**Hand-over after the visit to a cleaning contractor for parks and industrial estates**

They can't find drivers for the early shifts. They want a solar-powered street sweeper that works without a driver, with one attendant looking after several. Together with their franchise depots they would take 300 a year.

What they need:
- Clears a path at least 1.8 m wide, 8,000 m² an hour, and takes anything from grit to drink cans.
- Carries 90 kg or 250 L of litter and empties itself onto the ground at a collecting place.
- Works eight hours on a sunny day. The depots' chargers are 48 V.
- Keeps its dust down for the whole shift without a stop at a tap.
- Drives between sites at 20 km/h and climbs 10% ramps fully laden.
- Turns round in a dead end 4.5 m wide.
- Passes gates 2.3 m wide and 2.3 m high, and parks in a bay 2.6 m long.
- Weighs no more than 900 kg laden, because of footbridges.
- Works along kerbs and will touch them. That must not break anything.
- Works among pedestrians: it must see them, and have emergency stops to ISO 13850 on both sides and at the back.
- Stands outdoors in rain, 0 to 40 °C.
- Whatever sweeps the road is changed on site with hand tools, without a jack.

They compare us with the wages of one driver. That gives a works cost of 17,000 euros, with 60,000 euros for all tooling.

We build it as a small vehicle works does. Machining, casting, forging, moulding, composites, sheet and tube work, welding, coating and electronics assembly are in house or with suppliers we know, and the usual catalogue parts come within weeks.

# The design

## What the shift asks for

A 48 V, 200 Ah battery holds 9.6 kWh. Nine tenths of it over eight hours is 1.08 kW. A 450 W module adds perhaps 0.25 kW on average, so the machine may draw 1.3 kW.

I budget 530 kg empty. The pieces add up to about 590 kg, still to be weighed, so the load cases use 780 kg with 90 kg of litter and 100 kg of water:
- Rear wheel: 30% of the weight, doubled for bumps, 4.6 kN.
- Front wheel: 40%, doubled for bumps, 6.1 kN; or 3 kN with 1.5 kN sideways at the road.
- Roof: 1 kPa of snow or wind.

## Layout

| Question | Chosen | Rejected |
|---|---|---|
| Lifting litter | Roller that throws it into a bin | Suction: 25 m/s in a 150 mm duct is 0.44 m³/s; at 3 kPa and half efficiency, 2.6 kW |
| Steering | Two driven rear wheels and a front caster; turns in under 3.8 m | Steered front wheels with 40° of lock: about 5.8 m |
| Roof | Module sloped 30° | Flat at the same height: hides over 30 m of road from the lidar. At 40° the antennas reach 2.32 m |
| Battery | LiFePO4, 95 kg | Lead-acid at 35 Wh/kg: 274 kg, about 960 kg laden |
| Skin | Formed plastic sheet | Injection moulds this size use up the tooling money; hand laminate costs hours on every machine |

The 30° roof hides the road from the lidar only to about 0.9 m ahead of the nose.

The bin hangs under the high end and tips out of the tail. At 100° its 90 kg of litter lies about 1 m behind the axle; with the bin's own 53 kg at 0.9 m that makes about 140 kg·m. The battery, 1.19 m ahead of the axle, gives 113 kg·m, and the chassis and side brushes more than the rest.

## From the road into the bin

Two 680 mm side brushes, 1,320 mm apart, feed a roller 400 mm across and 900 mm long. They lean 4° forward, so only the front arc sweeps. At 220 rpm the roller's tips run at 4.6 m/s, enough for a rise of 1.08 m. The guide's upper end is at 0.6 m.

A rubber flap shuts the front of the tunnel. A crank rocks its edge from 20 to about 130 mm above the road, which admits a can. The guide stands 45 mm off the roller's tips, so a 66 mm can must bend the tufts by 21 mm.

## Brushes that meet kerbs

Each brush arm turns on a vertical pin against a spring. It gives way by 20°, which at 400 mm moves the brush 137 mm inward, and returns onto a polyurethane buffer. A parallelogram keeps the lean constant as the brush rises. The lift actuators can only raise: slots in their rod eyes let brushes and roller ride over humps.

## Force on each axis

| Axis | Needs | Has |
|---|---|---|
| Wheel, 10% ramp | (765 + 153) N × 0.225 m / 2 = 103 N·m | 120 rated, 250 peak |
| Side brush | To be measured | 13 N·m, 38 N at the tips |
| Brush lift | About 15 kg, 150 N | 1,500 N × 0.08 m / 0.255 m = 470 N |
| Roller | To be measured | 30 N·m, 150 N at the tips |
| Roller lift | About 30 kg × 0.26 m, 77 N·m | 1,500 N × 0.09 m = 135 N·m |
| Flap crank | Under 2 N·m for the flap's weight | 10 N·m |
| Bin | Litter 620 and bin 300 N·m | 2 × 6,000 N × 0.127 m = 1,520 N·m |

The brushes and the roller are driven directly, because a gear stage would waste part of a small energy budget. All three motors share one cover and one cap, which makes 900 of each a year. The wheels are bought geared hub motors with spring-applied brakes. At 24 km/h they generate 1.6 V·s × 29.6 rad/s = 47 V, within the drivers' 48 V rating, so the contactors may open at any speed up to that.

## Frame

The rails are 60 × 40 × 3 mm tube. If half the laden weight stood in the middle of one rail's 1.29 m wheelbase, it would see 135 MPa. In fact the load is spread, which halves that; bumps double it again, and the deck rails share it.

Each wheel hangs on a 12 mm dropout. 4.6 kN at 124 mm is 0.57 kN·m. The plate alone, 118 mm wide beside the axle slot, would see 200 MPa. Two gussets bring that under 80.

The caster's king pin is thinnest at its 36 mm spigot, at the top of the crown: 416 N·m / 4,580 mm³ = 91 MPa.

The roof's 1 kPa is 0.54 kN at each of the module's four bolts, and bends a rafter to about 100 MPa at the bolt's holes.

S235 yields at 235 MPa and S355 at 335 or more, so single loads pass. Fatigue at the welds has still to be worked out.

## Materials and processes at 300 a year

| Pieces | Material | Process and what it asks |
|---|---|---|
| Frames, brackets, arms | S235; S355 at dropouts, caster flange, crown and king pin | Sawn or laser-cut, welded; pivots reamed after welding |
| Shells, nose | ASA, 5.5 and 4 mm | Formed over one tool each, routed; round corners |
| Shell ribs | ABS, 12 mm | Routed, bonded in |
| Tunnel, bin | Stainless 304, 3 and 2 mm | Laser-cut, edges rounded, folded, welded; wet grit would strip paint |
| Motor cans; covers, caps, hubs | S235; 6061-T6 | Turned; each cover's or cap's spigot and bearing seat in one chucking |
| Shafts, most pins | C45 | Turned, zinc plated |
| Deck, tray, tail panel | 5052 sheet | Laser-cut, some folded |
| Tank | HDPE, 5 mm | Rotomoulded; beads stiffen the flats |
| Skirts, flap, seals | EPDM, foam | Cut flat |

The shells grow more than the steel: their farthest screws are 2.43 m apart, and 1.21 m × 83 × 10⁻⁶ × 40 K is 4.0 mm from the middle. Their screws float 4 mm each way, which leaves nothing for errors in placing the holes: the sleeves' bores and the sill ribs' holes must be wider, and so must the washers that cover them.

Bought: wheels, frameless motor kits, actuators, brushes, bearings, fan, pump, battery, drivers, computer and sensors.

## Seeing, stopping and wiring

Two lidars, two fisheye cameras and eight ultrasonic heads watch the surroundings. Four stop buttons, two on each side including the rear corners, and a switching edge above the bin drop a safety relay. It opens the contactors, disables the drivers and lets springs close the wheel brakes.

Electronics stand on one tray behind a sealed tail hatch. Cables run outside the rails through welded guides, with loops at the pivots.

## Building and changing brushes

The chassis gets its wheels first, then roller lift, tunnel, roller, brush arms and bin. Deck, tank and battery follow, then the upper frame with its electronics, the shells, module, crossbar and tail panel.

To change the roller, lower it to the road, unbolt the right arm and the tunnel door, draw both off together with the idler, and slide the roller out through an arch in the shell. Each side brush comes off with four M8 screws from below.

## Check against the brief

| Target | Verdict |
|---|---|
| 1.8 m path | 2.0 m over the tips, but 1.8 m is swept only with the brushes pressed down 7 mm or more. Only their own weight, about 150 N, presses them: to be tested. If it is too little, the lean must shrink |
| 8,000 m²/h | 4.4 km/h at 1.8 m; pick-up to be tested |
| Grit to cans | To be tested |
| 90 kg, 250 L, self-emptying | About 300 L if it heaps at 45°; only 135 L lies below the lip. Filling to be tested, and emptying too, since two ribs under the lid may hold litter back |
| Eight hours, 48 V | 48 V met; hours to be tested. Brushes and roller may average no more than about half their rated power |
| Dust for a shift | Water met, even if it sprays without a break: 2 × 0.08 L/min × 480 min = 77 L, and about 90 L lies above the tank's outlet. Nozzles of 0.1 L/min would need 96 L and run dry half an hour early. The thinner mist may bind less dust: effect to be tested |
| 20 km/h; 10% laden | Met: 24 km/h; 12% at rated torque |
| Turning in 4.5 m | Met: under 3.8 m |
| Gates and bay | Met: about 2.03 wide, 2.02 high, 2.28 m long |
| 900 kg | About 780 kg with 90 kg of litter; to be weighed. Grit up to the bin's lip would pass 900 kg: open, see below |
| Kerb contact | To be tested |
| Pedestrians, stops | Stops on both sides and at the rear corners; detection and ISO 13850 to be tested |
| Rain, 0 to 40 °C | To be tested |
| Brush change | Roller met: hand tools, no jack. Side brushes to be tested, since their screws are reached from below, past the bristles |
| 17,000 and 60,000 euros | Not costed. Formed shells, laser-cut plate, shared motor parts and catalogue drives serve it |

Trade-offs I propose:
- The 160 mm front wheel needs dropped kerbs. The buyer must say whether all sites have them.
- The cheeks stand outside the brush tips, so a strip along walls stays unswept. Whether that will do is also a question for him.
- One millimetre of bin actuator is 5 mm at the lip, against 4 mm of seal squeeze. The end switches must be set on each machine.
- The bin is weighed through shunts, so the reading is coarse. This stays open: grit up to the lip, 135 L × 1.6 kg/L = 216 kg, would make 906 kg in all. How finely and how often to weigh must be settled before release.

I don't accept sharp laser-cut edges on tunnel and bin: they can cut hands at a roller change, even in gloves. They are rounded to a radius of 0.5 mm, which adds some minutes of work to each machine; service still needs gloves. The notches of the guide and the ends of the bin's rear lip are dressed by hand, and drawn square.

design.py (build123d, millimetres) builds the pieces and their assembly, and ends with product, the parts list, where each made piece names the folder of its shop programs. Its other words: bodies: what moves as one, the first standing still; joins: how the copies of a body hold; joints: a tree, each at 0 in the pose drawn; stops: copies that meet at the end of a range; loops: pins that close a linkage; rolls: how it runs on the floor; springs: their two ends; cables: drawn only; order: each copy with the way it comes from, and how far; show: about six seconds of the product at work; along: threaded on before the wire is fixed; carries: the load of its use; yearly: how many are made in a year; spec: the ratings, loads, sizes and flows of such a product; drives: what moves each axis; tools: tool points with their payload. Part 1 of 5:

FILE: design.py
"""Solar-powered driverless street sweeper. The nose points to -y, and the machine's left is +x."""

import functools
import math

from build123d import *
from build123d.topology import SkipClean


SIDES = (1, -1)  # left, right
BASE = (Align.CENTER, Align.CENTER, Align.MIN)
TOP = (Align.CENTER, Align.CENTER, Align.MAX)
UP, DOWN, FORE, AFT, LEFT, RIGHT = (0, 0, 1), (0, 0, -1), (0, -1, 0), (0, 1, 0), (1, 0, 0), (-1, 0, 0)
FRONTAL = Plane((0, 0, 0), x_dir=RIGHT, z_dir=AFT)  # sketches as seen from behind
FIT, HOT_FIT = 0.01, 0.025  # interference of bearing seats; in the motors' aluminium, retaining compound keeps the rings when it is hot
CLEAR = {3: 3.4, 4: 4.5, 5: 5.5, 6: 6.6, 8: 9, 10: 11, 12: 13.5}
PITCH = {3: 0.5, 4: 0.7, 5: 0.8, 6: 1, 8: 1.25, 10: 1.5, 12: 1.75, 16: 2, 20: 1.5}  # M20 is the fine thread of a cable gland
RIVET_NUT = {4: 6, 6: 9, 8: 11, 10: 13}

# Roof: places on it are (x, along the slope, out of the glass)
SLOPE, EAVE_Z = 30, 760
ROOF = Plane((0, 0, EAVE_Z), x_dir=LEFT, z_dir=Vector(UP).rotate(Axis.X, SLOPE))
MODULE_W, MODULE_L, MODULE_H, MODULE_LIP = 1038, 2094, 35, 9
CELL_W, CELL_L, CELL_GAP, CELL_SPLIT = 164.5, 82.5, 2.8, 10
MODULE_GROOVES = (-12, -19, -26)
MODULE_BOLTS, PAD_T, JUNCTION_X = (400, 1700), 3, 335

SEAM_X, SHELL_T, NOSE_Y, TAIL_Y = 522, 5.5, -308, 1935
CHEEK_EDGE = ((-400, 468), (255, 230))  # the lower edge falls from the nose to the sill
SILL_Z, ARCH_R = CHEEK_EDGE[1][1], 255
ROLLER_ARCH = (555, 1010, 405, 40)  # the roller is drawn out through it: from, to, top, corner radius
FLANK_STOP, TAIL_STOP, COLLAR = (550, 700), (570, 1250), (40, 3, 0.6)  # stop buttons at y, z and at x, z; their rubber washers: across, thick, squeeze
SILL_RIB, SILL_RIB_W = (-190, 1130), 60
CHEEK_SONARS = ((678, 492), (843, 474))
SEAM_EAVE_Z = 753


def seam_y(z):
    return (z - SEAM_EAVE_Z) / math.tan(math.radians(SLOPE))


# Control rows: z, front y, rear y, corner x, corner set-back, cheek x, cheek length, waist x, haunch x
FLANK = (
    (80, NOSE_Y, TAIL_Y, 830, 42, 1040, 480, 735, 770),
    (200, NOSE_Y, TAIL_Y, 835, 42, 1060, 480, 735, 770),
    (330, NOSE_Y, TAIL_Y, 835, 42, 1070, 480, 735, 770),
    (440, NOSE_Y, TAIL_Y, 825, 42, 1075, 480, 725, 765),
    (530, NOSE_Y, TAIL_Y, 805, 44, 1060, 475, 705, 755),
    (600, seam_y(600), TAIL_Y, 810, 45, 1038, 440, 682, 735),
    (700, seam_y(700), TAIL_Y, 820, 43, 992, 357, 650, 712),
    (850, seam_y(850), TAIL_Y, 728, 38, 804, 270, 620, 685),
    (1020, seam_y(1020), TAIL_Y, 647, 28, 631, 220, 610, 675),
    (1220, seam_y(1220), TAIL_Y, 635, 23, 595, 170, 615, 675),
    (1420, seam_y(1420), TAIL_Y, 642, 24, 620, 130, 680, 690),
    (1600, seam_y(1600), TAIL_Y, 636, 27, 655, 95, 700, 700),
    (1740, seam_y(1740), TAIL_Y, 606, 29, 660, 55, 680, 672),
    (1815, seam_y(1815), TAIL_Y, 570, 17, 620, 25, 620, 605),
    (1832, 1868, 1896, 470, 4, 485, 10, 490, 485),
)
RIB_T, RIB_ROOF_SCREWS, RIB_TAIL_SCREWS, RIB_NOSE_Y = 12, (-100, 250, 800, 1350, 1950), (720, 1110, 1690), -200
INSERT_D, INSERT_L, INSERT_FLANGE = 7.5, 10, (19, 1.5)  # tee nuts in the ribs' far faces: the screws draw their flanges onto the plastic

# Nose
NOSE_W, NOSE_T, NOSE_FACE_Y, NOSE_DROP, NOSE_R, NOSE_EDGE_R = 1041, 4, -306, 7, 180, 10
NOSE_EDGE_Z, LIP_Z, LIP_X = 433, 361, (236, 324)
RECESS_X, RECESS_Y, LEDGE_Z, BROW_Z, BROW_R = 498, -232, 524, 611, 54
NOTCH_X, NOTCH_Z = 183, 723
NOSE_SCREWS, NOSE_HOLE = (-53, -156), 9.2
NOSE_SLOT = 12  # the nose grows and shrinks across the frame, in slots that its washers cover
NOSE_SONARS, SONAR_Z, SONAR_D, SONAR_L = (-375, -150, 150, 375), 471, 22, 15
LAMP_W, LAMP_H, LAMP_DEPTH, LAMP_Y, LAMP_FOOT, LAMP_SCREW_X = 986, 38, 36, -254, 6, 440
LAMP_CAP = 14
LAMP_LEAD_X, LAMP_HOLE = 400, 10

# Crossbar
BAR_L, BAR_W, BAR_H, BAR_WALL, BAR_Z = 1640, 40, 20, 3, 1845
BAR_PLUG = (50, 30, 13.8)  # the pod screws clamp through it
BAR_PAD_X, POD_X, POD_D, POD_H, POD_PLATE_T, POD_SCREW_R = 470, 845, 135, 18, 3, 57
POD_BAR_ANGLE, POD_ROOF, STEM_D, STEM_H, STEM_TAP, DISH_D, DISH_H, RADOME_H = 11, 4, 18, 84, 14, 165, 32, 18
HOOD_BASE, HOOD_TOP, HOOD_H, HOOD_SCREW_X, HOOD_SPAN, LIDAR_SCREW_X = 74, 41, 81, 88, (-48, 42), 18

# Chassis of 60 x 40 x 3 tube
TUBE_H, TUBE_W, TUBE_T = 60, 40, 3
RAIL_X, RAIL_Z, DECK_Z, RAIL_END = 500, 450, 670, 1905
RAIL_IN, RAIL_OUT = RAIL_X - TUBE_W / 2, RAIL_X + TUBE_W / 2
RAIL_LOW, RAIL_TOP, DECK_LOW, DECK_TOP = RAIL_Z - TUBE_H / 2, RAIL_Z + TUBE_H / 2, DECK_Z - TUBE_H / 2, DECK_Z + TUBE_H / 2
NOZZLE_TUBE_Y, BATTERY_TUBES, DECK_TUBES, DECK_SCREW_X = -50, (150, 370), (470, 735, 1000, 1400), 250
NOZZLE_X, NOZZLE_Y = 740, -150  # over the side brushes' front and outer arcs
STAYS, STAY_END = ((840, NOZZLE_Y), (712, 1090)), 15  # where the sill ribs are screwed under the arms of the chassis
DECK_START, STUB_POSTS = DECK_TUBES[0] - TUBE_W / 2, (480, 1000, 1400)
LUG_T, LUG_REACH, LUG_RISE, EYE_GAP = 8, 30, 35, 44
VENT, NOZZLE_HOLE, SPACER, SLEEVE, SLEEVE_HOLE = 5, 12.5, (16, 4), (14, 2), 14.2  # tubes: diameter and wall; a sleeve lets its M6 screw float by 2 each way
SHELL_SLEEVE, SHELL_SLEEVE_HOLE, STAY_HOLE, SHELL_WASHER = (18, 2), 18.2, 14, (6.6, 22, 2)  # the shells grow and shrink on the steel frame: their screws float by 4 each way
GUSSET_Y, LOOM_GUIDES, WIDE_WASHER = 46, (1000, 1700), (6.4, 17, 3)
HEAD_WAY = 11.5  # an M6 screw's head passes the near wall of a tube and bears on the far one

# Upper frame of 30 x 30 x 2 tube
POST, POST_T, FOOT_T, FOOT_BOLT = 30, 2, 6, 37
POST_X = RAIL_OUT - POST / 2
FRONT_POST_Y, MID_POST_Y, TAIL_POST_Y, POST_TOP = 30, 900, 1890, 1822
RAFTER_N, RAFTER_START = -MODULE_H - PAD_T - POST / 2, -180
ROOF_TIES, TAIL_TIE_Z = (120, 1100), 1165
COVER_T, PANEL_LOW, PANEL_SCREWS = 2, 735, (780, 1400, 1740)
ROOF_LAP, ROOF_SEAL, HATCH_SEAL, SEAL_SQUEEZE = 12, (8, 4), 3, 1  # the top cover laps the module's frame on a foam strip
PANEL_Y, PANEL_TOP = TAIL_POST_Y + POST / 2, 1785
LAMPS_Z, ARM_WAY, ARM_WAY_TOP = 1715, 60, 1070  # a finger's room is left beside the bin arms and over the bin
SAFETY_EDGE = (820, 16, 30, 10)  # on the panel's lower edge, which the bin passes: length, width, drop, grip
KEY_AT, INLET_AT, FILLER_AT, TAIL_LAMP_AT = (340, 1000), (-340, 1050), (340, 1100), (250, LAMPS_Z)
GLAND_AT, EXHAUST_X, EXHAUST_D = (400, 1735), 50, 100
GLAND_D, HOOD_GLAND, GLAND = 16, (-15, 52), (24, 16, 20, 10)
UPPER_HATCH, LOWER_HATCH = (956, 12, (1222, 1640), range(-450, 451, 150)), (480, 26, (790, 1115), (-200, 200))  # opening's width, lap at the sides, opening's span, screws
HATCH_LAP, HATCH_EAR_D = 26, 30
HATCH_EARS = [(s * 470, z) for s in SIDES for z in (1356, 1506)]  # screws in ears of the panel press the sides of the upper hatch on its seal
STOP_BUTTON, TAIL_LAMP, INLET, TAIL_LIDAR = (40, 25, 22, 35), (90, 18, 40, 20), (60, 14, 40, 35), (70, 45, 40, 25)  # head, its height, thread, depth

# Wheels
TRACK, AXLE_Y, TYRE_D, TYRE_W, RIM_D, DROPOUT_T, AXLE_D, AXLE_FLATS = 1300, 1400, 450, 110, 254, 12, 30, 20
CASTER_D, CASTER_W, CASTER_Y = 160, 50, 110
TRAIL, CASTER_BOLTS, FORK_GAP, FORK_T, CROWN_Z, CROWN_T = 60, (140, 105), 72, 8, 235, 15
SWIVEL_Y, CASTER_PLATE_T, CASTER_FLANGE_T = CASTER_Y - TRAIL, 12, 12
BARREL_D, BARREL_Z, BARREL_L, TAPER_GAP, CONE_SPACER, KING_SPIGOT, KING_TAP = 86, 258, 148, 70, (46, 41), 36, 30
TAPER, CUP_W = (40, 68, 19), 14.5  # 32008 X, whose cone is as wide as the whole bearing
AXLE_SPACER, AXLE_BORE, WHEEL_HUB, DAMPER = (25, 13), 12.2, 30, (88, 66, 10)

# Brush motor: z runs from the mounting face toward the brush
MOTOR_D, HUB_D = 140, 100
FLANGE_D, FLANGE_T, FLANGE_PCD, PILOT_D, PILOT_L, BORE_D = 70, 16, 56, 28, 5, 14
COVER_Z, CAN_Z, BEARING_Z, IRON_Z, COVER_PCD, SPIGOT, CAP_T, CAP_L = 13, 25, 20, 44, 132, 4, 10, 28
ROTOR_D, STATOR_D, SEAT_D, BOSS_D, BOSS_PCD, HUB_FLOOR = 124, 108, 24, 88, 68, 6
SIDE_STACK, ROLLER_STACK, SHAFT_TAP, DRAIN = 50, 110, 18, (3, 53)  # the drain hole and its radius
LEAD_Z, LEAD_HOLE, LEAD_BORE, GLAND_TAP, BRUSH_LEAD, ROLLER_LEAD = 40.5, 10, 46, 12, 8, 13
STATOR_FIT, STATOR_GRIP = 0.04, 20  # a stator slides on with this much play, and is as much too tight on a short length of its iron
TOOTH_W, COIL = 11, ((29, 15), (49, 25))  # a coil's radius and width at its inner and its outer end
CAN_GROOVE = (4, 3, 8)  # cooling ribs of the roller motor: width, depth, pitch
B6205, B6204 = (25, 52, 15), (20, 47, 14)

# Side brushes
BRUSH_X, BRUSH_Y, TIP_D, BRISTLE_DROP, DISC_D, DISC_Z, DISC_T, BRUSH_TURN = 660, 133, 680, 146, 400, 178, 18, {1: -15, -1: 16}
BRUSH_TILT = 4  # forward, so that only the front arc sweeps
LINK_L, LINK_SPAN, LINK_Z, HEAD_REACH, SWING_REACH, LINK_T, LINK_BACK = 255, 90, 272, 95, 50, 3, 21
EYE_R, CHEEK_T, HEAD_T, HEAD_TAIL, PIN_D, PIVOT_D, BUSH_D, BUSH_FLANGE = 16, 4, 8, 80, 12, 25, 30, 1
SLEEVE_Z, SWING_PLATE_Z, SWING_PLATE_T, SWING, STOP_PIN_R, STOP_PIN_D, SPRING_ARM = 240, 400, 5, 20, 75, 20, 107
STOP_PIN_L, STOP_PIN_TOP = TUBE_W + 28, TUBE_W + 3
SWING_BUFFER, BUFFER_STUD, BUFFER_WAY, BUFFER_LUG = (25, 25), (6, 10), 32, (80, 12)  # the spring throws the arm back onto a buffer, which bulges in the plate's slot
LIFT_CLOSED, LIFT_STROKE = 241, 40  # between the pins of all three lift actuators; their end switches bound the lifts
FLOAT = 30  # the actuators only push up: a slot in each rod's eye lets its brush ride 75 or more over a hump
CLIP_D, CLIP_GROOVE, CLIP_PLAY, BUSH_SEAT, END_TAP = 9, 1.15, 0.3, 20, 22
LIFT_RAM, TIP_RAM = (30, 205, (18, 58), (36, 77, 38), 11), (50, 455, (24, 84), (56, 120, 56), 13)  # barrel, length, gearbox, motor, eye
HEAD_Y = BRUSH_Y + HEAD_REACH
LIFT_Y = HEAD_Y + LINK_L
SWING_Y = LIFT_Y + SWING_REACH
SPRING_X, SPRING_D, SPRING_WIRE = (RAIL_OUT, BRUSH_X + 20), 28, 3.5

# Roller, tunnel and flap
ROLLER_Y, ROLLER_Z, ROLLER_D, ROLLER_L, CORE_D, TUFTS_L = 800, 230, 400, 900, 160, 860
PLUG_L, DRIVE_PIN, HUB_NECK, HUB_SEAT = 18, (10, 30), 21, 8  # a hub plugs into each end of the core, and its two pins into slots
ROD_Y, ROD_Z, PILLOW_BOLTS, ARM_X, ARM_T, LEVER, COLLAR_Z = 540, RAIL_LOW - 36.5, 105, 471, 8, (-94, -19), 16
ARM_W, ARM_FOLD, ARM_BOLTS = 84, 205, ((66, 22), (66, -22))
TORQUE_TUBE = (33.7, 4)  # stiffens the rod against the actuator's push
TUNNEL_X, TUNNEL_T, TUNNEL_LOW, TUNNEL_END, TUNNEL_TOP, TUNNEL_SCREWS = 455, 3, 104, 1023, 615, (740, 960)
SIDE_LOW, DOOR_WAY, DOOR_SLOT, STUB_WAY = 68, 416, 112, 176
SLOT_SPARE = 2  # degrees that the doors' slots run on past the arms' upper stop
DOOR, DOOR_SCREWS = ((548, SIDE_LOW), (1012, SIDE_LOW), (1012, 416), (674, 416), (548, 290)), ((560, 115), (1000, 115), (985, 385), (672, 395))
THROW, GUIDE_NOTCH = ((504, 224), (618, 400), (738, 500), (TUNNEL_END, 596)), (441, 46)  # the guide starts behind the flap's carrier, which laps it
GUIDE_T, MOUTH_W, MOUTH_Z, FOAM_T, FOAM_SQUEEZE = 2, 850, (360, 585), 12, 4  # soft EPDM foam, 15 kPa at a third
SHEET_EDGE = 0.5  # radius of the laser-cut edges of tunnel and bin, which hands meet at a roller change
SKIRT_T, SKIRT_LOW, SKIRT_Z, CROSS_SCREWS = 3, 10, 118, (-390, -130, 130, 390)
SIDE_SKIRT_Z, SIDE_SKIRT, SIDE_SKIRT_SCREWS = 82, (505, 1020), (585, 660, 850, 975)
FLAP_Y, FLAP_Z, FLAP_BACK, FLAP_SCREW_Z, FLAP_W = 520, 240, 21, -28, 880
FLAP_GAP, LINK_GAP = 4, 1.5  # beside the carrier washers are packed to suit the tunnel's width
ROCKER, CRANK, FLAP_LINK, CRANK_X, CRANK_T = (-49, -25), 25, 120, -190, 8
GEAR_X, GEAR_PLATE_T, GEAR_PCD, GEAR_SHAFT, GEAR_FLATS = -206, 6, 50, 12, 9
CRANK_Y, CRANK_Z = FLAP_Y + ROCKER[0], FLAP_Z + ROCKER[1] + FLAP_LINK + CRANK

# Bin
BIN_W, BIN_T, BIN_TOP, TIP_Y, TIPPER_Z, BIN_TIP = 880, 2, 600, 1700, 1000, 100
BIN_FRONT = TUNNEL_END + TUNNEL_T + FOAM_T - FOAM_SQUEEZE
BIN_FLOOR = ((BIN_FRONT, 345), (1200, 215), (1400, 125), (1900, 125), (1900, 650))
BIN_BOLTS, BIN_EYE = ((1585, 480), (1650, 480), (1585, 565), (1650, 565)), (-118, -161)
BOSS_L, BIN_BOSS_D, TIPPER_TOP, BIN_RIBS, BIN_RIB = 36, 45, 1050, (1560, 1730), (5, 25)
BIN_RAM_X = BIN_W / 2 + ARM_T / 2

# Deck: water and dust
DECK_T, DECK_RIM, TANK_W, TANK_SPAN, TANK_H, TANK_T, NECK_AT, NECK_D = 3, 60, 780, (500, 970), 320, 5, (0, 900), 60
OVERFLOW_AT, BEAD_R, BEAD_DEPTH, DISH_R, PAD_GAP = (-170, 900), 40, 8, 400, FOAM_T - FOAM_SQUEEZE
FLOOR_Z = DECK_TOP + DECK_T
DRUM_Y, DRUM_D, DRUM_T, DRUM_TOP, RING_D, RING_T, RING_PCD = 1580, 250, 3, 900, 310, 6, 284
DECK_END, DECK_RIB, BUFFER, FILTER_SEAL, PLEATS = 1735, (5, 50), (20, 15), (262, 232), 110  # the filter floats on rubber buffers, so that the shaker can shake it
DRUM_SEAL_W = 14
TOP_RIBS = [DRUM_Y + s * (DRUM_D + DRUM_SEAL_W) / 2 for s in SIDES]  # under the bin's top, where the drum's seal bears on it
DRUM_LOW, CARTRIDGE_T, CARTRIDGE_L, FAN_PCD, FAN_EYE = BIN_TOP + PAD_GAP, 3, 280, 236, 140  # the cartridge lifts out under the roof
PUMP_AT, PUMP_FEET, SHAKER_R, TANK_PORTS, STRAP_T = (-280, 1600), (80, 60), 128, (26, 16), 3

# Battery and electronics
BATTERY, BATTERY_Y, BATTERY_SCREW_X, BATTERY_TRAY_T, BATTERY_PLUGS = (760, 360, 220), 210, 398, 3, (20, 60, 100)
TRAY_Y, TRAY_T, TRAY_Z, TRAY_SCREWS, TRAY_GAP = 1720, 5, (1200, 1630), (1260, 1570), WIDE_WASHER[2]  # washers are packed to suit the posts
BOARD, BOARD_AT, BOARD_T, STANDOFF = (190, 120), (-80, 1520), 1.6, 10
BOARD_HOLES = [(x, s * 55) for x in (-90, -6, 90) for s in SIDES]
PLUGS = {  # on the board: x, y
    "supply": (-70, 50), "stop": (-46, 50), "left sonars": (-30, 50), "right sonars": (-17, 50), "tail lamps": (2, 50), "pump": (18, 50), "shaker": (34, 50), "light bar": (50, 50),
    "bus": (72, 50), "fan": (-77, -50), "left bin": (-54, -50), "right bin": (-22, -50), "flap": (6, -50), "roller lift": (28, -50), "left lift": (50, -50), "right lift": (72, -50),
}
LEADS = {  # the diameters of each plug's cables
    "supply": (6, 6), "stop": (6, 6), "left sonars": (3,), "right sonars": (3,), "tail lamps": (4, 4), "pump": (5,), "shaker": (4,), "light bar": (5,),
    "bus": (4,), "fan": (6,), "left bin": (8,), "right bin": (8,), "flap": (6,), "roller lift": (6,), "left lift": (6,), "right lift": (6,),
}
BOX, BOX_WALL, BOX_BOSS, BOX_LID, ENTRY = (226, 180, 84), 3, 8, 4, (176, 18)
BOARD_TOP = BOX_BOSS + STANDOFF + BOARD_T
LEAD_LEVEL = BOARD_TOP + 50  # a mated plug and its cable's bend
UNITS = {  # width, height, depth, places on the tray
    "Computer": (190, 130, 50, [(-345, 1555)]),
    "Safety relay": (120, 100, 65, [(137, 1555)]),
    "Solar charger": (160, 110, 55, [(320, 1555)]),
    "Roller driver": (140, 80, 55, [(-370, 1435)]),
    "Converter": (160, 80, 45, [(175, 1435)]),
    "Fuse block": (130, 70, 40, [(375, 1435)]),
    "Brush driver": (110, 70, 40, [(-235, 1345), (-395, 1345)]),
    "Contactor": (64, 64, 66, [(120, 1345), (235, 1345), (350, 1345)]),
    "Wheel driver": (180, 90, 55, [(360, 1250), (-360, 1250)]),
    "Fuse box": (400, 80, 45, [(0, 1250)]),
}
EAR = 10


# ---- Sketching and drilling

def face(points, radius=0):
    """A face through (u, v) or (u, v, corner radius) points."""
    corners = []
    for k, p in enumerate(points):
        here, r = Vector(p[:2]), p[2] if len(p) > 2 else radius
        a, b = ((Vector(points[(k + j) % len(points)][:2]) - here).normalized() for j in (-1, 1))
        half = math.radians(a.get_angle(b)) / 2
        back = r / math.tan(half)
        corners.append((here + a * back, here + (a + b).normalized() * (r / math.sin(half) - r) if r else None, here + b * back))
    edges = []
    for (start, middle, end), following in zip(corners, corners[1:] + corners[:1]):
        if middle is not None:
            edges.append(Edge.make_three_point_arc(start, middle, end))
        if (following[0] - end).length > 1e-6:
            edges.append(Edge.make_line(end, following[0]))
    made = Face(Wire(edges))
    return made if made.normal_at().Z > 0 else -made


def folded(path, thickness, radius):
    """The section of a bent sheet that lies to the left of a path; radius is the inside one."""
    points = [Vector(p) for p in path]
    ways = [(b - a).normalized() for a, b in zip(points, points[1:])]
    near, far = [], []
    for p, a, b in zip(points, ways[:1] + ways, ways + ways[-1:]):
        turn, middle = a.cross(b).Z, (a + b).normalized()
        q = p + Vector(-middle.Y, middle.X) * (thickness / middle.dot(a))
        radii = (0, 0) if abs(turn) < 1e-9 else (radius + thickness, radius) if turn > 0 else (radius, radius + thickness)
        near.append((p.X, p.Y, radii[0]))
        far.append((q.X, q.Y, radii[1]))
    return face(near + far[::-1])


def circle_of(diameter, count, start=0):
    return [(diameter / 2 * math.cos(math.radians(start + 360 * k / count)), diameter / 2 * math.sin(math.radians(start + 360 * k / count))) for k in range(count)]


def grid_of(width, height, middle=(0, 0)):
    return [(middle[0] + i * width / 2, middle[1] + j * height / 2) for i in SIDES for j in SIDES]


def holes(diameter, spots):
    """Round holes in the sketch being drawn."""
    with Locations(*spots):
        Circle(diameter / 2, mode=Mode.SUBTRACT)


def link(ends, radii):
    """A tapered arm with round ends, in the sketch being drawn."""
    (a, b), (ra, rb) = map(Vector, ends), radii
    lean = math.degrees(math.acos((ra - rb) / (b - a).length))
    out = [(b - a).normalized().rotate(Axis.Z, s * lean) for s in SIDES]
    add(face([tuple(p)[:2] for p in (a + out[0] * ra, b + out[0] * rb, b + out[1] * rb, a + out[1] * ra)]))
    for end, r in zip((a, b), radii):
        with Locations(end):
            Circle(r)


def at(point=(0, 0, 0), z=UP, x=None):
    """A place with its z along a direction."""
    return Plane(point, x_dir=x or (AFT if abs(Vector(z).normalized().X) > 0.9 else Vector(LEFT).project_to_plane(Plane((0, 0, 0), z_dir=z))), z_dir=z).location


def drill(diameter, depth, points, way=DOWN):
    """Holes in the piece being built, from points on its face."""
    with Locations(*[at(p, way) for p in points]):
        Cylinder(diameter / 2, depth, align=BASE, mode=Mode.SUBTRACT)


def tap(size, depth, points, way=DOWN):
    """Blind threads, drilled three pitches deeper."""
    drill(size - PITCH[size], depth + 3 * PITCH[size], points, way)
    drill(size, depth, points, way)


def turn(profile, mode=Mode.ADD):
    """Revolves (diameter, z) points about z in the piece being built; a third number chamfers that corner."""
    flat, points = [Vector(p[0] / 2, 0, p[1]) for p in profile], []
    for k, p in enumerate(profile):
        points += [flat[k] + (flat[(k + j) % len(flat)] - flat[k]).normalized() * p[2] for j in (-1, 1)] if len(p) > 2 else [flat[k]]
    revolve(Face(Wire.make_polygon(points)), Axis.Z, mode=mode)


def block(x, y, z, mode=Mode.ADD):
    """A box between three spans, in the piece being built."""
    with Locations((min(x), min(y), min(z))):
        Box(abs(x[1] - x[0]), abs(y[1] - y[0]), abs(z[1] - z[0]), align=Align.MIN, mode=mode)


def peg(diameter, length, points, way=UP):
    """Round bosses on the piece being built."""
    with Locations(*[at(p, way) for p in points]):
        Cylinder(diameter / 2, length, align=BASE)


def tube(plane, width, height, wall, length):
    """A length of rectangular tube, in the piece being built."""
    with BuildSketch(plane) as section:
        RectangleRounded(width, height, 1.5 * wall)
        RectangleRounded(width - 2 * wall, height - 2 * wall, 0.5 * wall, mode=Mode.SUBTRACT)
    extrude(section.sketch, length)


def blunt(sheet, across):
    """Rounds the cut edges of a flat sheet, the piece being built; across is the way through it."""
    rims = sheet.edges().group_by(across)
    fillet(rims[0] + rims[-1], SHEET_EDGE)


def roof(x, along, out):
    return ROOF.from_local_coords((x, along, out))


def roof_z(y, out):
    return EAVE_Z + y * math.tan(math.radians(SLOPE)) + out / math.cos(math.radians(SLOPE))


def yz(point):
    return point.Y, point.Z


# ---- Skin

def blend(points, t):
    """The point at t (0 to 1) of the cubic B-spline over these control points."""
    spans = len(points) - 3
    knots = [0, 0, 0, *range(spans + 1), spans, spans, spans]
    k = min(int(t * spans), spans - 1)
    near = list(points[k:k + 4])
    for level in (1, 2, 3):
        for j in range(3, level - 1, -1):
            share = (t * spans - knots[k + j]) / (knots[k + j + 4 - level] - knots[k + j])
            near[j] = tuple(p + (q - p) * share for p, q in zip(near[j - 1], near[j]))
    return near[3]


def plan(z, front, rear, corner, set_back, cheek, length, waist, haunch):
    """One row's control points, from the front seam round the side to the rear seam."""
    root, rest, full = 440, rear - front - length, min(1, (rear - front) / 500)
    return [(root, front, z), (0.55 * root + 0.45 * corner, front, z), (corner, front + set_back, z), (cheek, front + 0.75 * length, z),
            (0.6 * cheek + 0.4 * waist, front + length + 0.15 * rest, z), (waist, front + length + 0.4 * rest, z), (haunch, front + length + 0.66 * rest, z),
            (haunch, rear - 130 * full, z), (haunch - 15, rear - 14 * full, z), (root, rear, z)]


def skin(up, around, depth=0):
    """A point of the left flank, or one that lies at a depth under it."""
    def point(u, v):
        return Vector(blend([blend(plan(*row), v) for row in FLANK], u))

    if up in (0, 1) or not depth:
        return point(up, around) + Vector(0, 0, depth * (1 - 2 * up))
    v, step = min(max(around, 0.002), 0.998), 1e-4
    normal = (point(up, v + step) - point(up, v - step)).cross(point(up + step, v) - point(up - step, v))
    return point(up, around) - normal.normalized() * depth


@functools.cache
def flank(depth, rows=52, columns=42):
    """The solid body of the left side, or the room at a depth under its skin."""
    sections = []
    for i in range(rows + 1):
        points = [skin(i / rows, j / columns, depth) for j in range(columns + 1)]
        sections.append(Wire([Edge.make_spline(points, parameters=list(range(columns + 1))), Edge.make_line(points[-1], points[0])]))
    return Solid.make_loft(sections)


@functools.cache
def cheek_sonars():
    """Place and outward direction of the left cheek's two ultrasonic heads."""
    return [min(flank(0).find_intersection_points(Axis((x, NOSE_Y - 100, z), AFT)), key=lambda hit: hit[0].Y) for x, z in CHEEK_SONARS]


@functools.cache
def stop_seats():
    """Place and outward direction of the left side's two stop buttons, both far outside the bin's way."""
    lines = Axis((SEAM_X, *FLANK_STOP), LEFT), Axis((TAIL_STOP[0], TIP_Y, TAIL_STOP[1]), AFT)
    return [max(flank(0).find_intersection_points(line), key=lambda hit: hit[0].dot(line.direction)) for line in lines]


def roller_arch():
    start, end, top, radius = ROLLER_ARCH
    return face([(start, 0), (end, 0), (end, top, radius), (start, top, radius)])


@functools.cache
def make_left_shell():
    with BuildPart() as kept:
        with BuildSketch(Plane.YZ.offset(SEAM_X - 20)):
            add(face([*CHEEK_EDGE, (2000, SILL_Z), (2000, 1900), (CHEEK_EDGE[0][0], 1900)]))
            holes(2 * ARCH_R, [(AXLE_Y, TYRE_D / 2)])  # wheel arch
            add(roller_arch(), mode=Mode.SUBTRACT)
        extrude(amount=600)
    with BuildPart() as shell:
        add(flank(0) & kept.part)
        add(flank(SHELL_T), mode=Mode.SUBTRACT)
        for point, out in cheek_sonars():
            drill(SONAR_D, 20, [point + out * 5], -out)
        for point, out in stop_seats():
            drill(STOP_BUTTON[2] + 0.3, 20, [point + out * 5], -out)
    with SkipClean():  # the seam is trimmed in short lengths
        return shell.part.cut(*[Solid.make_box(100, 2600, 110, Plane((SEAM_X - 100, -500, z))) for z in range(150, 1900, 110)])


def make_right_shell():
    with SkipClean():
        return make_left_shell().mirror(Plane.YZ)


def inside_edge(origins, way):
    """Where the shell's inside lies over the rib's outer face, seen from each origin along a direction."""
    hits = [flank(SHELL_T).find_intersection_points(Axis((RAIL_OUT + RIB_T, *origin), (0, *way))) for origin in origins]
    return [yz(max((hit[0] for hit in each), key=lambda p: p.dot(Vector(0, *way)))) for each in hits]


def make_roof_rib():
    under = RAFTER_N - 25
    edge = inside_edge([(0, z) for z in range(440, 601, 20)], (-1, 0)) + inside_edge([(y, 0) for y in (-210, -180, -140, -100, *range(0, 1801, 100))], (0, 1))
    with BuildPart() as rib:
        with BuildSketch(Plane.YZ):
            with BuildLine():
                for k in range(0, len(edge) - 2, 2):
                    ThreePointArc(*edge[k:k + 3])
                Polyline(edge[k + 2], *edge[k + 3:], (edge[-1][0], roof_z(edge[-1][0], under)), (RIB_NOSE_Y + 25, roof_z(RIB_NOSE_Y + 25, under)), (RIB_NOSE_Y + 25, edge[0][1]), edge[0])
            make_face()
            holes(INSERT_D, [yz(roof(0, s, RAFTER_N)) for s in RIB_ROOF_SCREWS] + [(RIB_NOSE_Y, RAIL_Z + 8)])
        extrude(amount=RIB_T)
    return rib.part


def make_tail_rib():
    edge = inside_edge([(1800, z) for z in range(600, 1721, 140)], (1, 0))
    with BuildPart() as rib:
        with BuildSketch(Plane.YZ):
            with BuildLine():
                for k in range(0, len(edge) - 2, 2):
                    ThreePointArc(*edge[k:k + 3])
                Polyline(edge[-1], (TAIL_POST_Y - 25, edge[-1][1]), (TAIL_POST_Y - 25, edge[0][1]), edge[0])
            make_face()
            holes(INSERT_D, [(TAIL_POST_Y, z) for z in RIB_TAIL_SCREWS])
        extrude(amount=RIB_T)
    return rib.part


def make_sill_rib():
    """Backs the cheek and the sill, and bridges the roller's arch."""
    steps = 40
    lines = [Axis((RAIL_OUT, SILL_RIB[0] + (SILL_RIB[1] - SILL_RIB[0]) * (k / steps) ** 1.5, RAIL_LOW), LEFT) for k in range(steps + 1)]
    hits = [max(flank(SHELL_T).find_intersection_points(line), key=lambda hit: hit[0].X) for line in lines]
    outer, inner = ([Vector(p.X, p.Y) - Vector(out.X, out.Y).normalized() * depth for p, out in hits] for depth in (0.05, SILL_RIB_W))
    with BuildPart() as rib:
        with BuildSketch():
            with BuildLine():
                for edge in (outer, inner[::2]):
                    for k in range(0, len(edge) - 2, 2):
                        ThreePointArc(*edge[k:k + 3])
                for k in (0, -1):
                    Line(outer[k], inner[k])
            make_face()
            holes(STAY_HOLE, STAYS)  # an M6 screw floats in each
        extrude(amount=RIB_T / 2, both=True)
    return rib.part


def on_roof(plane):
    """A plane of the machine, in the roof's coordinates."""
    return Plane(ROOF.location.inverse() * plane.location)


def off_roof(x, y, z):
    return ROOF.to_local_coords(Vector(x, y, z))


def lip_line():
    """The nose's lower edge, as (x, z, corner radius)."""
    half = [(LIP_X[0], LIP_Z, 40), (LIP_X[1], NOSE_EDGE_Z, 60), (NOSE_W / 2, NOSE_EDGE_Z, 0)]
    return [(-x, z, r) for x, z, r in half[::-1]] + half


@functools.cache
def nose_core():
    """The nose less its edge radius all over, in the roof's coordinates."""
    front, out, wide = NOSE_FACE_Y + NOSE_EDGE_R, -NOSE_DROP - NOSE_EDGE_R, NOSE_W / 2 + 30
    floor, back, rise = LEDGE_Z - NOSE_EDGE_R, RECESS_Y + NOSE_EDGE_R, math.tan(math.radians(SLOPE))
    with BuildPart() as recess:
        with BuildSketch(on_roof(Plane.YZ)):
            add(face([(-400, floor), (back, floor, NOSE_EDGE_R + 1.5 * NOSE_T), (back, BROW_Z, BROW_R), (back + 100, BROW_Z + 85), (-400, BROW_Z + 85)]))
        extrude(amount=wide, both=True)
        with BuildSketch(Plane.XZ):
            add(face([(s * (RECESS_X + NOSE_EDGE_R + lean), n) for s, lean, n in ((1, 0, -100), (1, 12, 100), (-1, 12, 100), (-1, 0, -100))]))
        extrude(amount=600, mode=Mode.INTERSECT)
        ends = recess.faces().sort_by(Axis.X)
        fillet([e for end in (ends[0], ends[-1]) for e in end.edges() if e.center().Z < 0], NOSE_EDGE_R + NOSE_T)  # the hot sheet wants round corners
    with BuildPart() as core:
        with BuildSketch(on_roof(Plane.YZ)):
            add(face([(front, 300), (200, 300), (200, roof_z(200, out)), (front, roof_z(front, out), NOSE_R - NOSE_EDGE_R)]))
        extrude(amount=wide, both=True)
        add(recess.part, mode=Mode.SUBTRACT)
        with BuildSketch(on_roof(FRONTAL.offset(-120))):
            low, corner = NOTCH_Z - NOSE_EDGE_R, NOTCH_X + 2
            add(face([(-corner, low, 48), (corner, low, 48), (corner + 300, low + 300 * rise), (-corner - 300, low + 300 * rise)]))
        extrude(amount=350, mode=Mode.SUBTRACT)
    return core.part


def nose_form(depth):
    """The solid nose, or the room at a depth under its skin."""
    with BuildPart() as form:
        add(nose_core())
        offset(amount=NOSE_EDGE_R - depth, kind=Kind.ARC)
    return form.part


def make_nose():
    with BuildPart() as nose:
        add(nose_form(0))
        add(nose_form(NOSE_T), mode=Mode.SUBTRACT)
        with BuildSketch(on_roof(FRONTAL.offset(-400))):
            add(face([*lip_line(), (NOSE_W / 2, 900), (-NOSE_W / 2, 900)]))
        extrude(amount=480, mode=Mode.INTERSECT)
        split(bisect_by=Plane.XZ.offset(1))
        down, aft = off_roof(0, 0, 0) - off_roof(0, 0, 1), off_roof(0, 1, 0) - off_roof(0, 0, 0)
        with BuildSketch():
            with Locations(*[(s * POST_X, along) for s in SIDES for along in NOSE_SCREWS]):
                SlotOverall(NOSE_SLOT, NOSE_HOLE)
        extrude(amount=-20, mode=Mode.SUBTRACT)
        drill(SONAR_D, 12, [off_roof(x, NOSE_FACE_Y - 2, SONAR_Z) for x in NOSE_SONARS], aft)
        drill(CLEAR[8], NOSE_T, [off_roof(s * LAMP_SCREW_X, LAMP_Y, LEDGE_Z) for s in SIDES], down)  # an M6 screw floats in each
        drill(LAMP_HOLE, NOSE_T, [off_roof(LAMP_LEAD_X, RECESS_Y, LEDGE_Z + LAMP_FOOT + LAMP_H / 2)], aft)  # lamp lead
    return nose.part


def make_spacer(diameter, wall, length):
    with BuildPart() as spacer:
        Cylinder(diameter / 2, length, align=BASE)
        Hole(diameter / 2 - wall)
    return spacer.part


NOSE_SPACER = -NOSE_DROP - NOSE_T - RAFTER_N - POST / 2
LAMP_SPACER = LEDGE_Z - NOSE_T - RAIL_TOP
TUNNEL_SPACER = RAIL_IN - TUNNEL_X - TUNNEL_T


def make_nose_spacer():
    top = NOSE_SPACER + NOSE_T
    with BuildPart() as spacer:
        turn([(CLEAR[6], 0), (SPACER[0], 0), (SPACER[0], NOSE_SPACER), (NOSE_HOLE - 0.2, NOSE_SPACER), (NOSE_HOLE - 0.2, top, 0.3), (CLEAR[6], top)])  # its neck takes the screw's force
    return spacer.part


def make_rail_sleeve():
    return make_spacer(*SLEEVE, TUBE_W)


def make_rib_sleeve():
    return make_spacer(*SHELL_SLEEVE, TUBE_W)


def make_post_sleeve():
    return make_spacer(*SHELL_SLEEVE, POST)


def make_lamp_spacer():
    return make_spacer(*SPACER, LAMP_SPACER)


def make_tunnel_spacer():
    return make_spacer(*SPACER, TUNNEL_SPACER)


def make_top_cover():
    top, out = POST_TOP + COVER_T, ROOF_SEAL[1] - SEAL_SQUEEZE + COVER_T
    kink, lip = (top - roof_z(0, out)) / math.tan(math.radians(SLOPE)), roof(0, MODULE_L - ROOF_LAP, out)
    with BuildPart() as cover:
        with BuildSketch(Plane.YZ):
            add(folded([(PANEL_Y + COVER_T - TAIL_POST_Y, PANEL_TOP + 2 - top), (PANEL_Y + COVER_T - TAIL_POST_Y, 0), (kink - TAIL_POST_Y, 0), (lip.Y - TAIL_POST_Y, lip.Z - top)], COVER_T, COVER_T))
        extrude(amount=RAIL_OUT - 1, both=True)
        drill(CLEAR[6], COVER_T, [(s * BAR_PAD_X, 0, 0) for s in SIDES])
    return cover.part


def make_roof_seal():
    with BuildPart() as seal:
        with BuildSketch():
            RectangleRounded(MODULE_W, ROOF_SEAL[0], 1)
        extrude(amount=ROOF_SEAL[1])
    return seal.part


def hatch_screws(hatch):
    _, _, (low, high), row = hatch
    return [(x, z) for z in (low - 14, high + 14) for x in row] + (HATCH_EARS if hatch is UPPER_HATCH else [])


def hatch_opening(hatch):
    """A hatch's opening, less the ears of its side screws."""
    width, _, (low, high), _ = hatch
    with BuildSketch() as opening:
        with Locations((0, (low + high) / 2)):
            RectangleRounded(width, high - low, 15)
        if hatch is UPPER_HATCH:
            holes(HATCH_EAR_D, HATCH_EARS)
    return opening.sketch


def make_tail_panel():
    with BuildPart() as panel:
        with BuildSketch(FRONTAL):
            add(face([(-RAIL_OUT + 1, PANEL_LOW), (RAIL_OUT - 1, PANEL_LOW), (RAIL_OUT - 1, PANEL_TOP), (-RAIL_OUT + 1, PANEL_TOP)], 5))
            with Locations(*[(s * BIN_RAM_X, PANEL_LOW) for s in SIDES]):
                SlotOverall(2 * (ARM_WAY_TOP - PANEL_LOW), ARM_WAY, rotation=90, mode=Mode.SUBTRACT)
            for hatch in (UPPER_HATCH, LOWER_HATCH):
                add(hatch_opening(hatch), mode=Mode.SUBTRACT)
                holes(RIVET_NUT[6], hatch_screws(hatch))
            holes(CLEAR[6], [(s * POST_X, z) for s in SIDES for z in PANEL_SCREWS] + [(0, TAIL_TIE_Z)])
            holes(STOP_BUTTON[2] + 0.3, [(-KEY_AT[0], KEY_AT[1])])
            holes(INLET[2] + 0.3, [(-x, z) for x, z in (INLET_AT, FILLER_AT)] + [(s * TAIL_LAMP_AT[0], LAMPS_Z) for s in (*SIDES, 0)])
            holes(GLAND[2] + 0.3, [(s * GLAND_AT[0], GLAND_AT[1]) for s in SIDES])
        extrude(amount=COVER_T)
    return panel.part


def hatch_outline(hatch):
    """A hatch with its screw holes, in the sketch being drawn."""
    width, lap, (low, high), _ = hatch
    with Locations((0, (low + high) / 2)):
        RectangleRounded(width + 2 * lap, high - low + 2 * HATCH_LAP, 10)
    holes(CLEAR[6], hatch_screws(hatch))


def make_upper_hatch():
    with BuildPart() as lid:
        with BuildSketch(FRONTAL):
            hatch_outline(UPPER_HATCH)
        extrude(amount=COVER_T)
    return lid.part


def make_hatch_seal():
    with BuildPart() as seal:
        with BuildSketch(FRONTAL):
            hatch_outline(UPPER_HATCH)
            add(hatch_opening(UPPER_HATCH), mode=Mode.SUBTRACT)
        extrude(amount=HATCH_SEAL)
    return seal.part


def make_lower_hatch():
    """Opens on the filter and the pump's strainer; the fan blows out through its slots."""
    with BuildPart() as lid:
        with BuildSketch(FRONTAL):
            hatch_outline(LOWER_HATCH)
            with Locations((-EXHAUST_X, LID_Z + EXHAUST_D / 2)), GridLocations(0, 14, 1, 11):
                SlotOverall(2 * EXHAUST_D, 7, mode=Mode.SUBTRACT)
        extrude(amount=COVER_T)
    return lid.part


def make_safety_edge():
    length, width, drop, grip = SAFETY_EDGE
    with BuildPart() as edge:
        with BuildSketch(Plane.YZ):
            add(face([(-width / 2, grip, 2), (-width / 2, -drop, width / 2 - 1), (width / 2, -drop, width / 2 - 1), (width / 2, grip, 2)]))
            with Locations((0, -drop / 2 - 2)):
                SlotOverall(drop - 10, width - 5, rotation=90, mode=Mode.SUBTRACT)  # the switching chamber
        extrude(amount=length / 2, both=True)
        block((-length / 2, length / 2), (-COVER_T / 2, COVER_T / 2), (0, grip), Mode.SUBTRACT)
    return edge.part


def make_module_frame():
    with BuildPart() as frame:
        block((-MODULE_W / 2, MODULE_W / 2), (0, MODULE_L), (-MODULE_H, 0))
        for inset, heights in ((MODULE_LIP, (-7.5, 0)), (2, (-6, -1.5)), (2, (-MODULE_H + 2, -7.5)), (30, (-MODULE_H, -MODULE_H + 2))):
            block((inset - MODULE_W / 2, MODULE_W / 2 - inset), (inset, MODULE_L - inset), heights, Mode.SUBTRACT)
        with BuildSketch(*[Plane.XY.offset(n) for n in MODULE_GROOVES]):
            with Locations((0, MODULE_L / 2)):
                Rectangle(MODULE_W, MODULE_L)
                Rectangle(MODULE_W - 1, MODULE_L - 1, mode=Mode.SUBTRACT)
        extrude(amount=1, mode=Mode.SUBTRACT)  # the profile's grooves
        drill(RIVET_NUT[6], 2, [(s * POST_X, along, -MODULE_H) for s in SIDES for along in MODULE_BOLTS], UP)  # the module's own mounting holes
    return frame.part


def cell_places():
    half = 12 * (CELL_L + CELL_GAP)
    return [((i - 2.5) * (CELL_W + CELL_GAP), MODULE_L / 2 + s * (CELL_SPLIT / 2 + half * (j + 0.5) / 12)) for i in range(6) for s in SIDES for j in range(12)]


def make_module_cells():
    with BuildPart() as cells:
        with BuildSketch(Plane.XY.offset(-1.5)):
            with Locations(*cell_places()):
                Rectangle(CELL_W, CELL_L)
            with Locations((0, MODULE_L / 2)):
                with GridLocations(CELL_W + CELL_GAP, 0, 6, 1):
                    Rectangle(1.5, MODULE_L - 60)  # the strings' ribbons
                Rectangle(5 * (CELL_W + CELL_GAP), 1.5)
        extrude(amount=0.6)
    return cells.part


def make_module_laminate():
    with BuildPart() as laminate:
        block((2 - MODULE_W / 2, MODULE_W / 2 - 2), (2, MODULE_L - 2), (-6, -1.5))
        for x in (-JUNCTION_X, 0, JUNCTION_X):
            block((x - 40, x + 40), (MODULE_L / 2 - 20, MODULE_L / 2 + 20), (-24, -6))  # junction boxes
    return laminate.part


def make_module_pad():
    with BuildPart() as pad:
        with BuildSketch():
            RectangleRounded(POST - 4, 80, 3)
            holes(CLEAR[6], [(0, 0)])
        extrude(amount=PAD_T)
    return pad.part

def make_light_bar():
    front, middle = -LAMP_DEPTH / 2, LAMP_FOOT + LAMP_H / 2
    with BuildPart() as lamp:
        with BuildSketch(Plane.YZ):
            add(face([(front, LAMP_FOOT, 3), (-front, LAMP_FOOT, 10), (-front, LAMP_FOOT + LAMP_H, 14), (front, LAMP_FOOT + LAMP_H, 7)]))
        extrude(amount=LAMP_W / 2, both=True)
        fillet(lamp.edges().group_by(Axis.X)[0] + lamp.edges().group_by(Axis.X)[-1], 2.5)
        for y in (-9, -4, 1):
            block((LAMP_CAP - LAMP_W / 2, LAMP_W / 2 - LAMP_CAP), (y, y + 2), (LAMP_FOOT + LAMP_H - 1.5, LAMP_FOOT + LAMP_H), Mode.SUBTRACT)  # ribs between the end caps
        for s in SIDES:
            block((s * (LAMP_W / 2 - LAMP_CAP), s * (LAMP_W / 2 - LAMP_CAP + 0.8)), (front, -front), (middle + 9, LAMP_FOOT + LAMP_H), Mode.SUBTRACT)  # the caps' seams
        block((16 - LAMP_W / 2, LAMP_W / 2 - 16), (front, front + 10), (middle - 9, middle + 4), Mode.SUBTRACT)
        feet = [(s * LAMP_SCREW_X, 0, 0) for s in SIDES]
        peg(18, LAMP_FOOT, feet)
        drill(6, 20, feet, UP)
    return lamp.part


def make_light_lens():
    front, middle = -LAMP_DEPTH / 2, LAMP_FOOT + LAMP_H / 2 - 2.5
    with BuildPart() as lens:
        block((16 - LAMP_W / 2, LAMP_W / 2 - 16), (front, front + 10), (middle - 6.5, middle + 6.5))
        for k in range(40):
            with Locations(at(((k - 19.5) * 23.8, front, middle), AFT)):
                Cone(5.5, 2, 5, align=BASE, mode=Mode.SUBTRACT)
        with Locations(*[at(((k - 10) * 47.4, front, middle + s * 8.5), FORE) for k in range(21) for s in SIDES]):
            Cylinder(2.6, 1.5, align=BASE)  # heads of the bezel's screws
    return lens.part


def make_sonar():
    with BuildPart() as sonar:
        turn([(0, 1.6), (15, 1.6), (15, 0.6), (18, 0.6), (18, 2), (26, 2, 0.8), (26, 0), (SONAR_D - 0.1, 0), (SONAR_D - 0.1, -SONAR_L, 1), (0, -SONAR_L)])
    return sonar.part


def pod_screws():
    """The two screws that also pass the crossbar, then the three others."""
    angles = (180 - POD_BAR_ANGLE, 180 + POD_BAR_ANGLE, 90, 0, 270)
    return [(POD_SCREW_R * math.cos(math.radians(a)), POD_SCREW_R * math.sin(math.radians(a))) for a in angles]


def hood_screws():
    return grid_of(2 * HOOD_SCREW_X, 18)


def make_crossbar():
    with BuildPart() as bar:
        tube(Plane.YZ.offset(-BAR_L / 2), BAR_W, BAR_H, BAR_WALL, BAR_L)
        drill(HEAD_WAY, BAR_WALL, [(s * BAR_PAD_X, 0, BAR_H / 2) for s in SIDES])
        drill(CLEAR[6], BAR_WALL, [(s * BAR_PAD_X, 0, -BAR_H / 2) for s in SIDES], UP)
        drill(CLEAR[4], BAR_H, [(s * (POD_X + x), y, BAR_H / 2) for s in SIDES for x, y in pod_screws()[:2]])
        drill(RIVET_NUT[4], BAR_WALL, [(x, y, BAR_H / 2) for x, y in hood_screws()])
    return bar.part


def make_bar_plug():
    length, width, high = BAR_PLUG
    with BuildPart() as plug:
        block((BAR_L / 2 - POD_X - length, BAR_L / 2 - POD_X), (-width / 2, width / 2), (0, high))
        drill(CLEAR[4], high, [(x, y, high) for x, y in pod_screws()[:2]])
    return plug.part


BAR_PAD_H = BAR_Z - POST_TOP - COVER_T


def make_bar_pad():
    with BuildPart() as pad:
        block((-20, 49), (-BAR_H / 2, BAR_H / 2), (0, BAR_PAD_H))
        drill(CLEAR[6], BAR_PAD_H, [(0, 0, BAR_PAD_H)])
    return pad.part


def make_pod_plate():
    with BuildPart() as plate:
        with BuildSketch():
            Circle(POD_D / 2)
            holes(CLEAR[4], pod_screws())
            holes(16.3, [(0, 0)])
            holes(8, [(-30, 32), (-30, -32)])  # camera lead
        extrude(amount=POD_PLATE_T)
    return plate.part


def make_pod():
    with BuildPart() as pod:
        turn([(0, POD_H - POD_ROOF), (98, POD_H - POD_ROOF), (98, 0, 0.5), (POD_D - 1, 0, 0.5), (POD_D - 1, POD_H, 3), (0, POD_H)])
        drill(CLEAR[6], POD_ROOF, [(0, 0, POD_H)])
        tap(4, 11, [(x, y, 0) for x, y in pod_screws()], UP)
    return pod.part


STUD_D, STUD_PITCH, STUD_L, STUD_NECK = 15.875, 2.309, 18, (12.5, 5)  # 5/8 inch, 11 threads an inch, as survey antennas take


def make_stem():
    neck, start = STUD_NECK[0], STEM_H + STUD_NECK[1]
    with BuildPart() as stem:
        turn([(0, 0), (STEM_D, 0, 0.5), (STEM_D, STEM_H), (neck, STEM_H), (neck, start), (STUD_D, start), (STUD_D, STEM_H + STUD_L, 1.6), (0, STEM_H + STUD_L)])
        tap(6, STEM_TAP, [(0, 0, 0)], UP)
    return stem.part


def make_dish():
    with BuildPart() as dish:
        turn([(STUD_D, 0), (40, 0, 2), (58, 8), (110, 16), (DISH_D, DISH_H - 9, 2), (DISH_D, DISH_H, 2), (0, DISH_H), (0, STUD_L + 3), (STUD_D, STUD_L + 3)])
        peg(11, 26, [(-26, 0, -10)])  # coaxial socket
    return dish.part


def make_radome():
    with BuildPart() as dome:
        with BuildSketch(Plane.XZ):
            with BuildLine():
                Polyline((0, DISH_H + RADOME_H), (0, DISH_H), (DISH_D / 2 - 4, DISH_H))
                TangentArc((0, DISH_H + RADOME_H), (DISH_D / 2 - 4, DISH_H), tangent=(1, 0))
            make_face()
        revolve(axis=Axis.Z)
    return dome.part


def make_camera():
    with BuildPart() as camera:
        block((-17, 17), (-17, 17), (0, 6))
        turn([(0, 0), (16, 0), (16, -22), (12, -28), (0, -31)])
    return camera.part


def make_lock_ring(thread, across):
    with BuildPart() as ring:
        with BuildSketch():
            RegularPolygon(across / 2, 6, major_radius=False)
            holes(thread, [(0, 0)])
        extrude(amount=thread / 2 if thread == AXLE_D else 5)
    return ring.part


def make_hood():
    t, foot, roof_line = COVER_T, HOOD_SCREW_X + 9, HOOD_H - COVER_T
    with BuildPart() as hood:
        with BuildSketch(Plane.XZ.offset(-HOOD_SPAN[1])):
            add(folded([(-foot, 0), (t - HOOD_BASE, 0), (t - HOOD_TOP, roof_line), (HOOD_TOP - t, roof_line), (HOOD_BASE - t, 0), (foot, 0)], t, t))
        extrude(amount=HOOD_SPAN[1] - HOOD_SPAN[0])
        drill(CLEAR[4], t, [(x, y, t) for x, y in hood_screws()])
        drill(CLEAR[4], t, [(s * LIDAR_SCREW_X, 0, HOOD_H) for s in SIDES])
    return hood.part


def make_hood_back():
    lean, high = (HOOD_BASE - HOOD_TOP) / (HOOD_H - COVER_T), HOOD_H - COVER_T
    with BuildPart() as back:
        with BuildSketch(FRONTAL):
            add(face([(s * (HOOD_BASE - COVER_T - lean * z), z, r) for s, z, r in ((1, 3, 0), (1, high, COVER_T), (-1, high, COVER_T), (-1, 3, 0))]))
            holes(GLAND_D, [(-HOOD_GLAND[0], HOOD_GLAND[1])])
        extrude(amount=COVER_T)
    return back.part


def make_lidar():
    with BuildPart() as lidar:
        with BuildSketch(Plane.YZ):
            add(face([(-36, 0), (24, 0), (24, -52), (-23, -62)], 3))  # its window looks 12 degrees down
        extrude(amount=28, both=True)
        drill(4, 10, [(s * LIDAR_SCREW_X, 0, 0) for s in SIDES])
        with Locations(at((0, -29.5, -31), Vector(FORE).rotate(Axis.X, 12))):
            Box(44, 36, 3, mode=Mode.SUBTRACT)
    return lidar.part


def make_panel_unit(head, height, thread, depth):
    """A button, lamp, socket or sensor that a lock ring holds in a panel."""
    with BuildPart() as unit:
        turn([(0, height), (head, height, min(height / 3, 6)), (head, 0), (thread, 0), (thread, -depth, 1), (0, -depth)])
    return unit.part


def make_gland(bore=14):
    with BuildPart() as gland:
        add(make_panel_unit(*GLAND))
        Hole(bore / 2)
    return gland.part


def make_grommet():
    with BuildPart() as grommet:
        turn([(12, 2), (22, 2, 1), (22, 0), (GLAND_D, 0), (GLAND_D, -COVER_T), (19, -COVER_T), (17, -COVER_T - 2), (12, -COVER_T - 2)])
    return grommet.part


# ---- Chassis and upper frame

FEET = ((FRONT_POST_Y, RAIL_TOP), (MID_POST_Y, DECK_TOP), (TAIL_POST_Y, RAIL_TOP))


def make_rail():
    start = LAMP_Y - TUBE_W / 2
    with BuildPart() as rail:
        tube(FRONTAL.offset(start), TUBE_W, TUBE_H, TUBE_T, RAIL_END - start)
        drill(RIVET_NUT[10], TUBE_T, [(0, y - FOOT_BOLT, TUBE_H / 2) for y, z in FEET if z == RAIL_TOP])
        drill(SLEEVE_HOLE, TUBE_W, [(TUBE_W / 2, y, 0) for y in TUNNEL_SCREWS], RIGHT)
        drill(SHELL_SLEEVE_HOLE, TUBE_W, [(TUBE_W / 2, RIB_NOSE_Y, 8)], RIGHT)
        drill(RIVET_NUT[10], TUBE_T, [(0, ROD_Y + s * PILLOW_BOLTS / 2, -TUBE_H / 2) for s in SIDES], UP)
    return rail.part


def make_cross_tube(x, above, below=None):
    with BuildPart() as cross:
        tube(Plane.YZ.offset(-RAIL_IN), TUBE_W, TUBE_H, TUBE_T, 2 * RAIL_IN)
        drill(above, TUBE_T, [(s * x, 0, TUBE_H / 2) for s in SIDES])
        if below:
            drill(below, TUBE_T, [(s * x, 0, -TUBE_H / 2) for s in SIDES], UP)
    return cross.part


def make_front_tube():
    return make_cross_tube(LAMP_SCREW_X, CLEAR[6], HEAD_WAY)


def make_nozzle_tube():
    """Carries the caster, and the nozzles' hoses across the nose."""
    return make_cross_tube(DECK_SCREW_X, VENT)


def make_stay(reach, nozzle=False):
    with BuildPart() as arm:
        tube(Plane.YZ, POST, POST, POST_T, reach + STAY_END - RAIL_OUT)
        drill(RIVET_NUT[6], POST_T, [(reach - RAIL_OUT, 0, -POST / 2)], UP)
        if nozzle:
            drill(NOZZLE_HOLE, POST, [(NOZZLE_X - RAIL_OUT, 0, POST / 2)])
    return arm.part


def make_nozzle_arm():
    return make_stay(STAYS[0][0], True)


def make_sill_arm():
    return make_stay(STAYS[1][0])
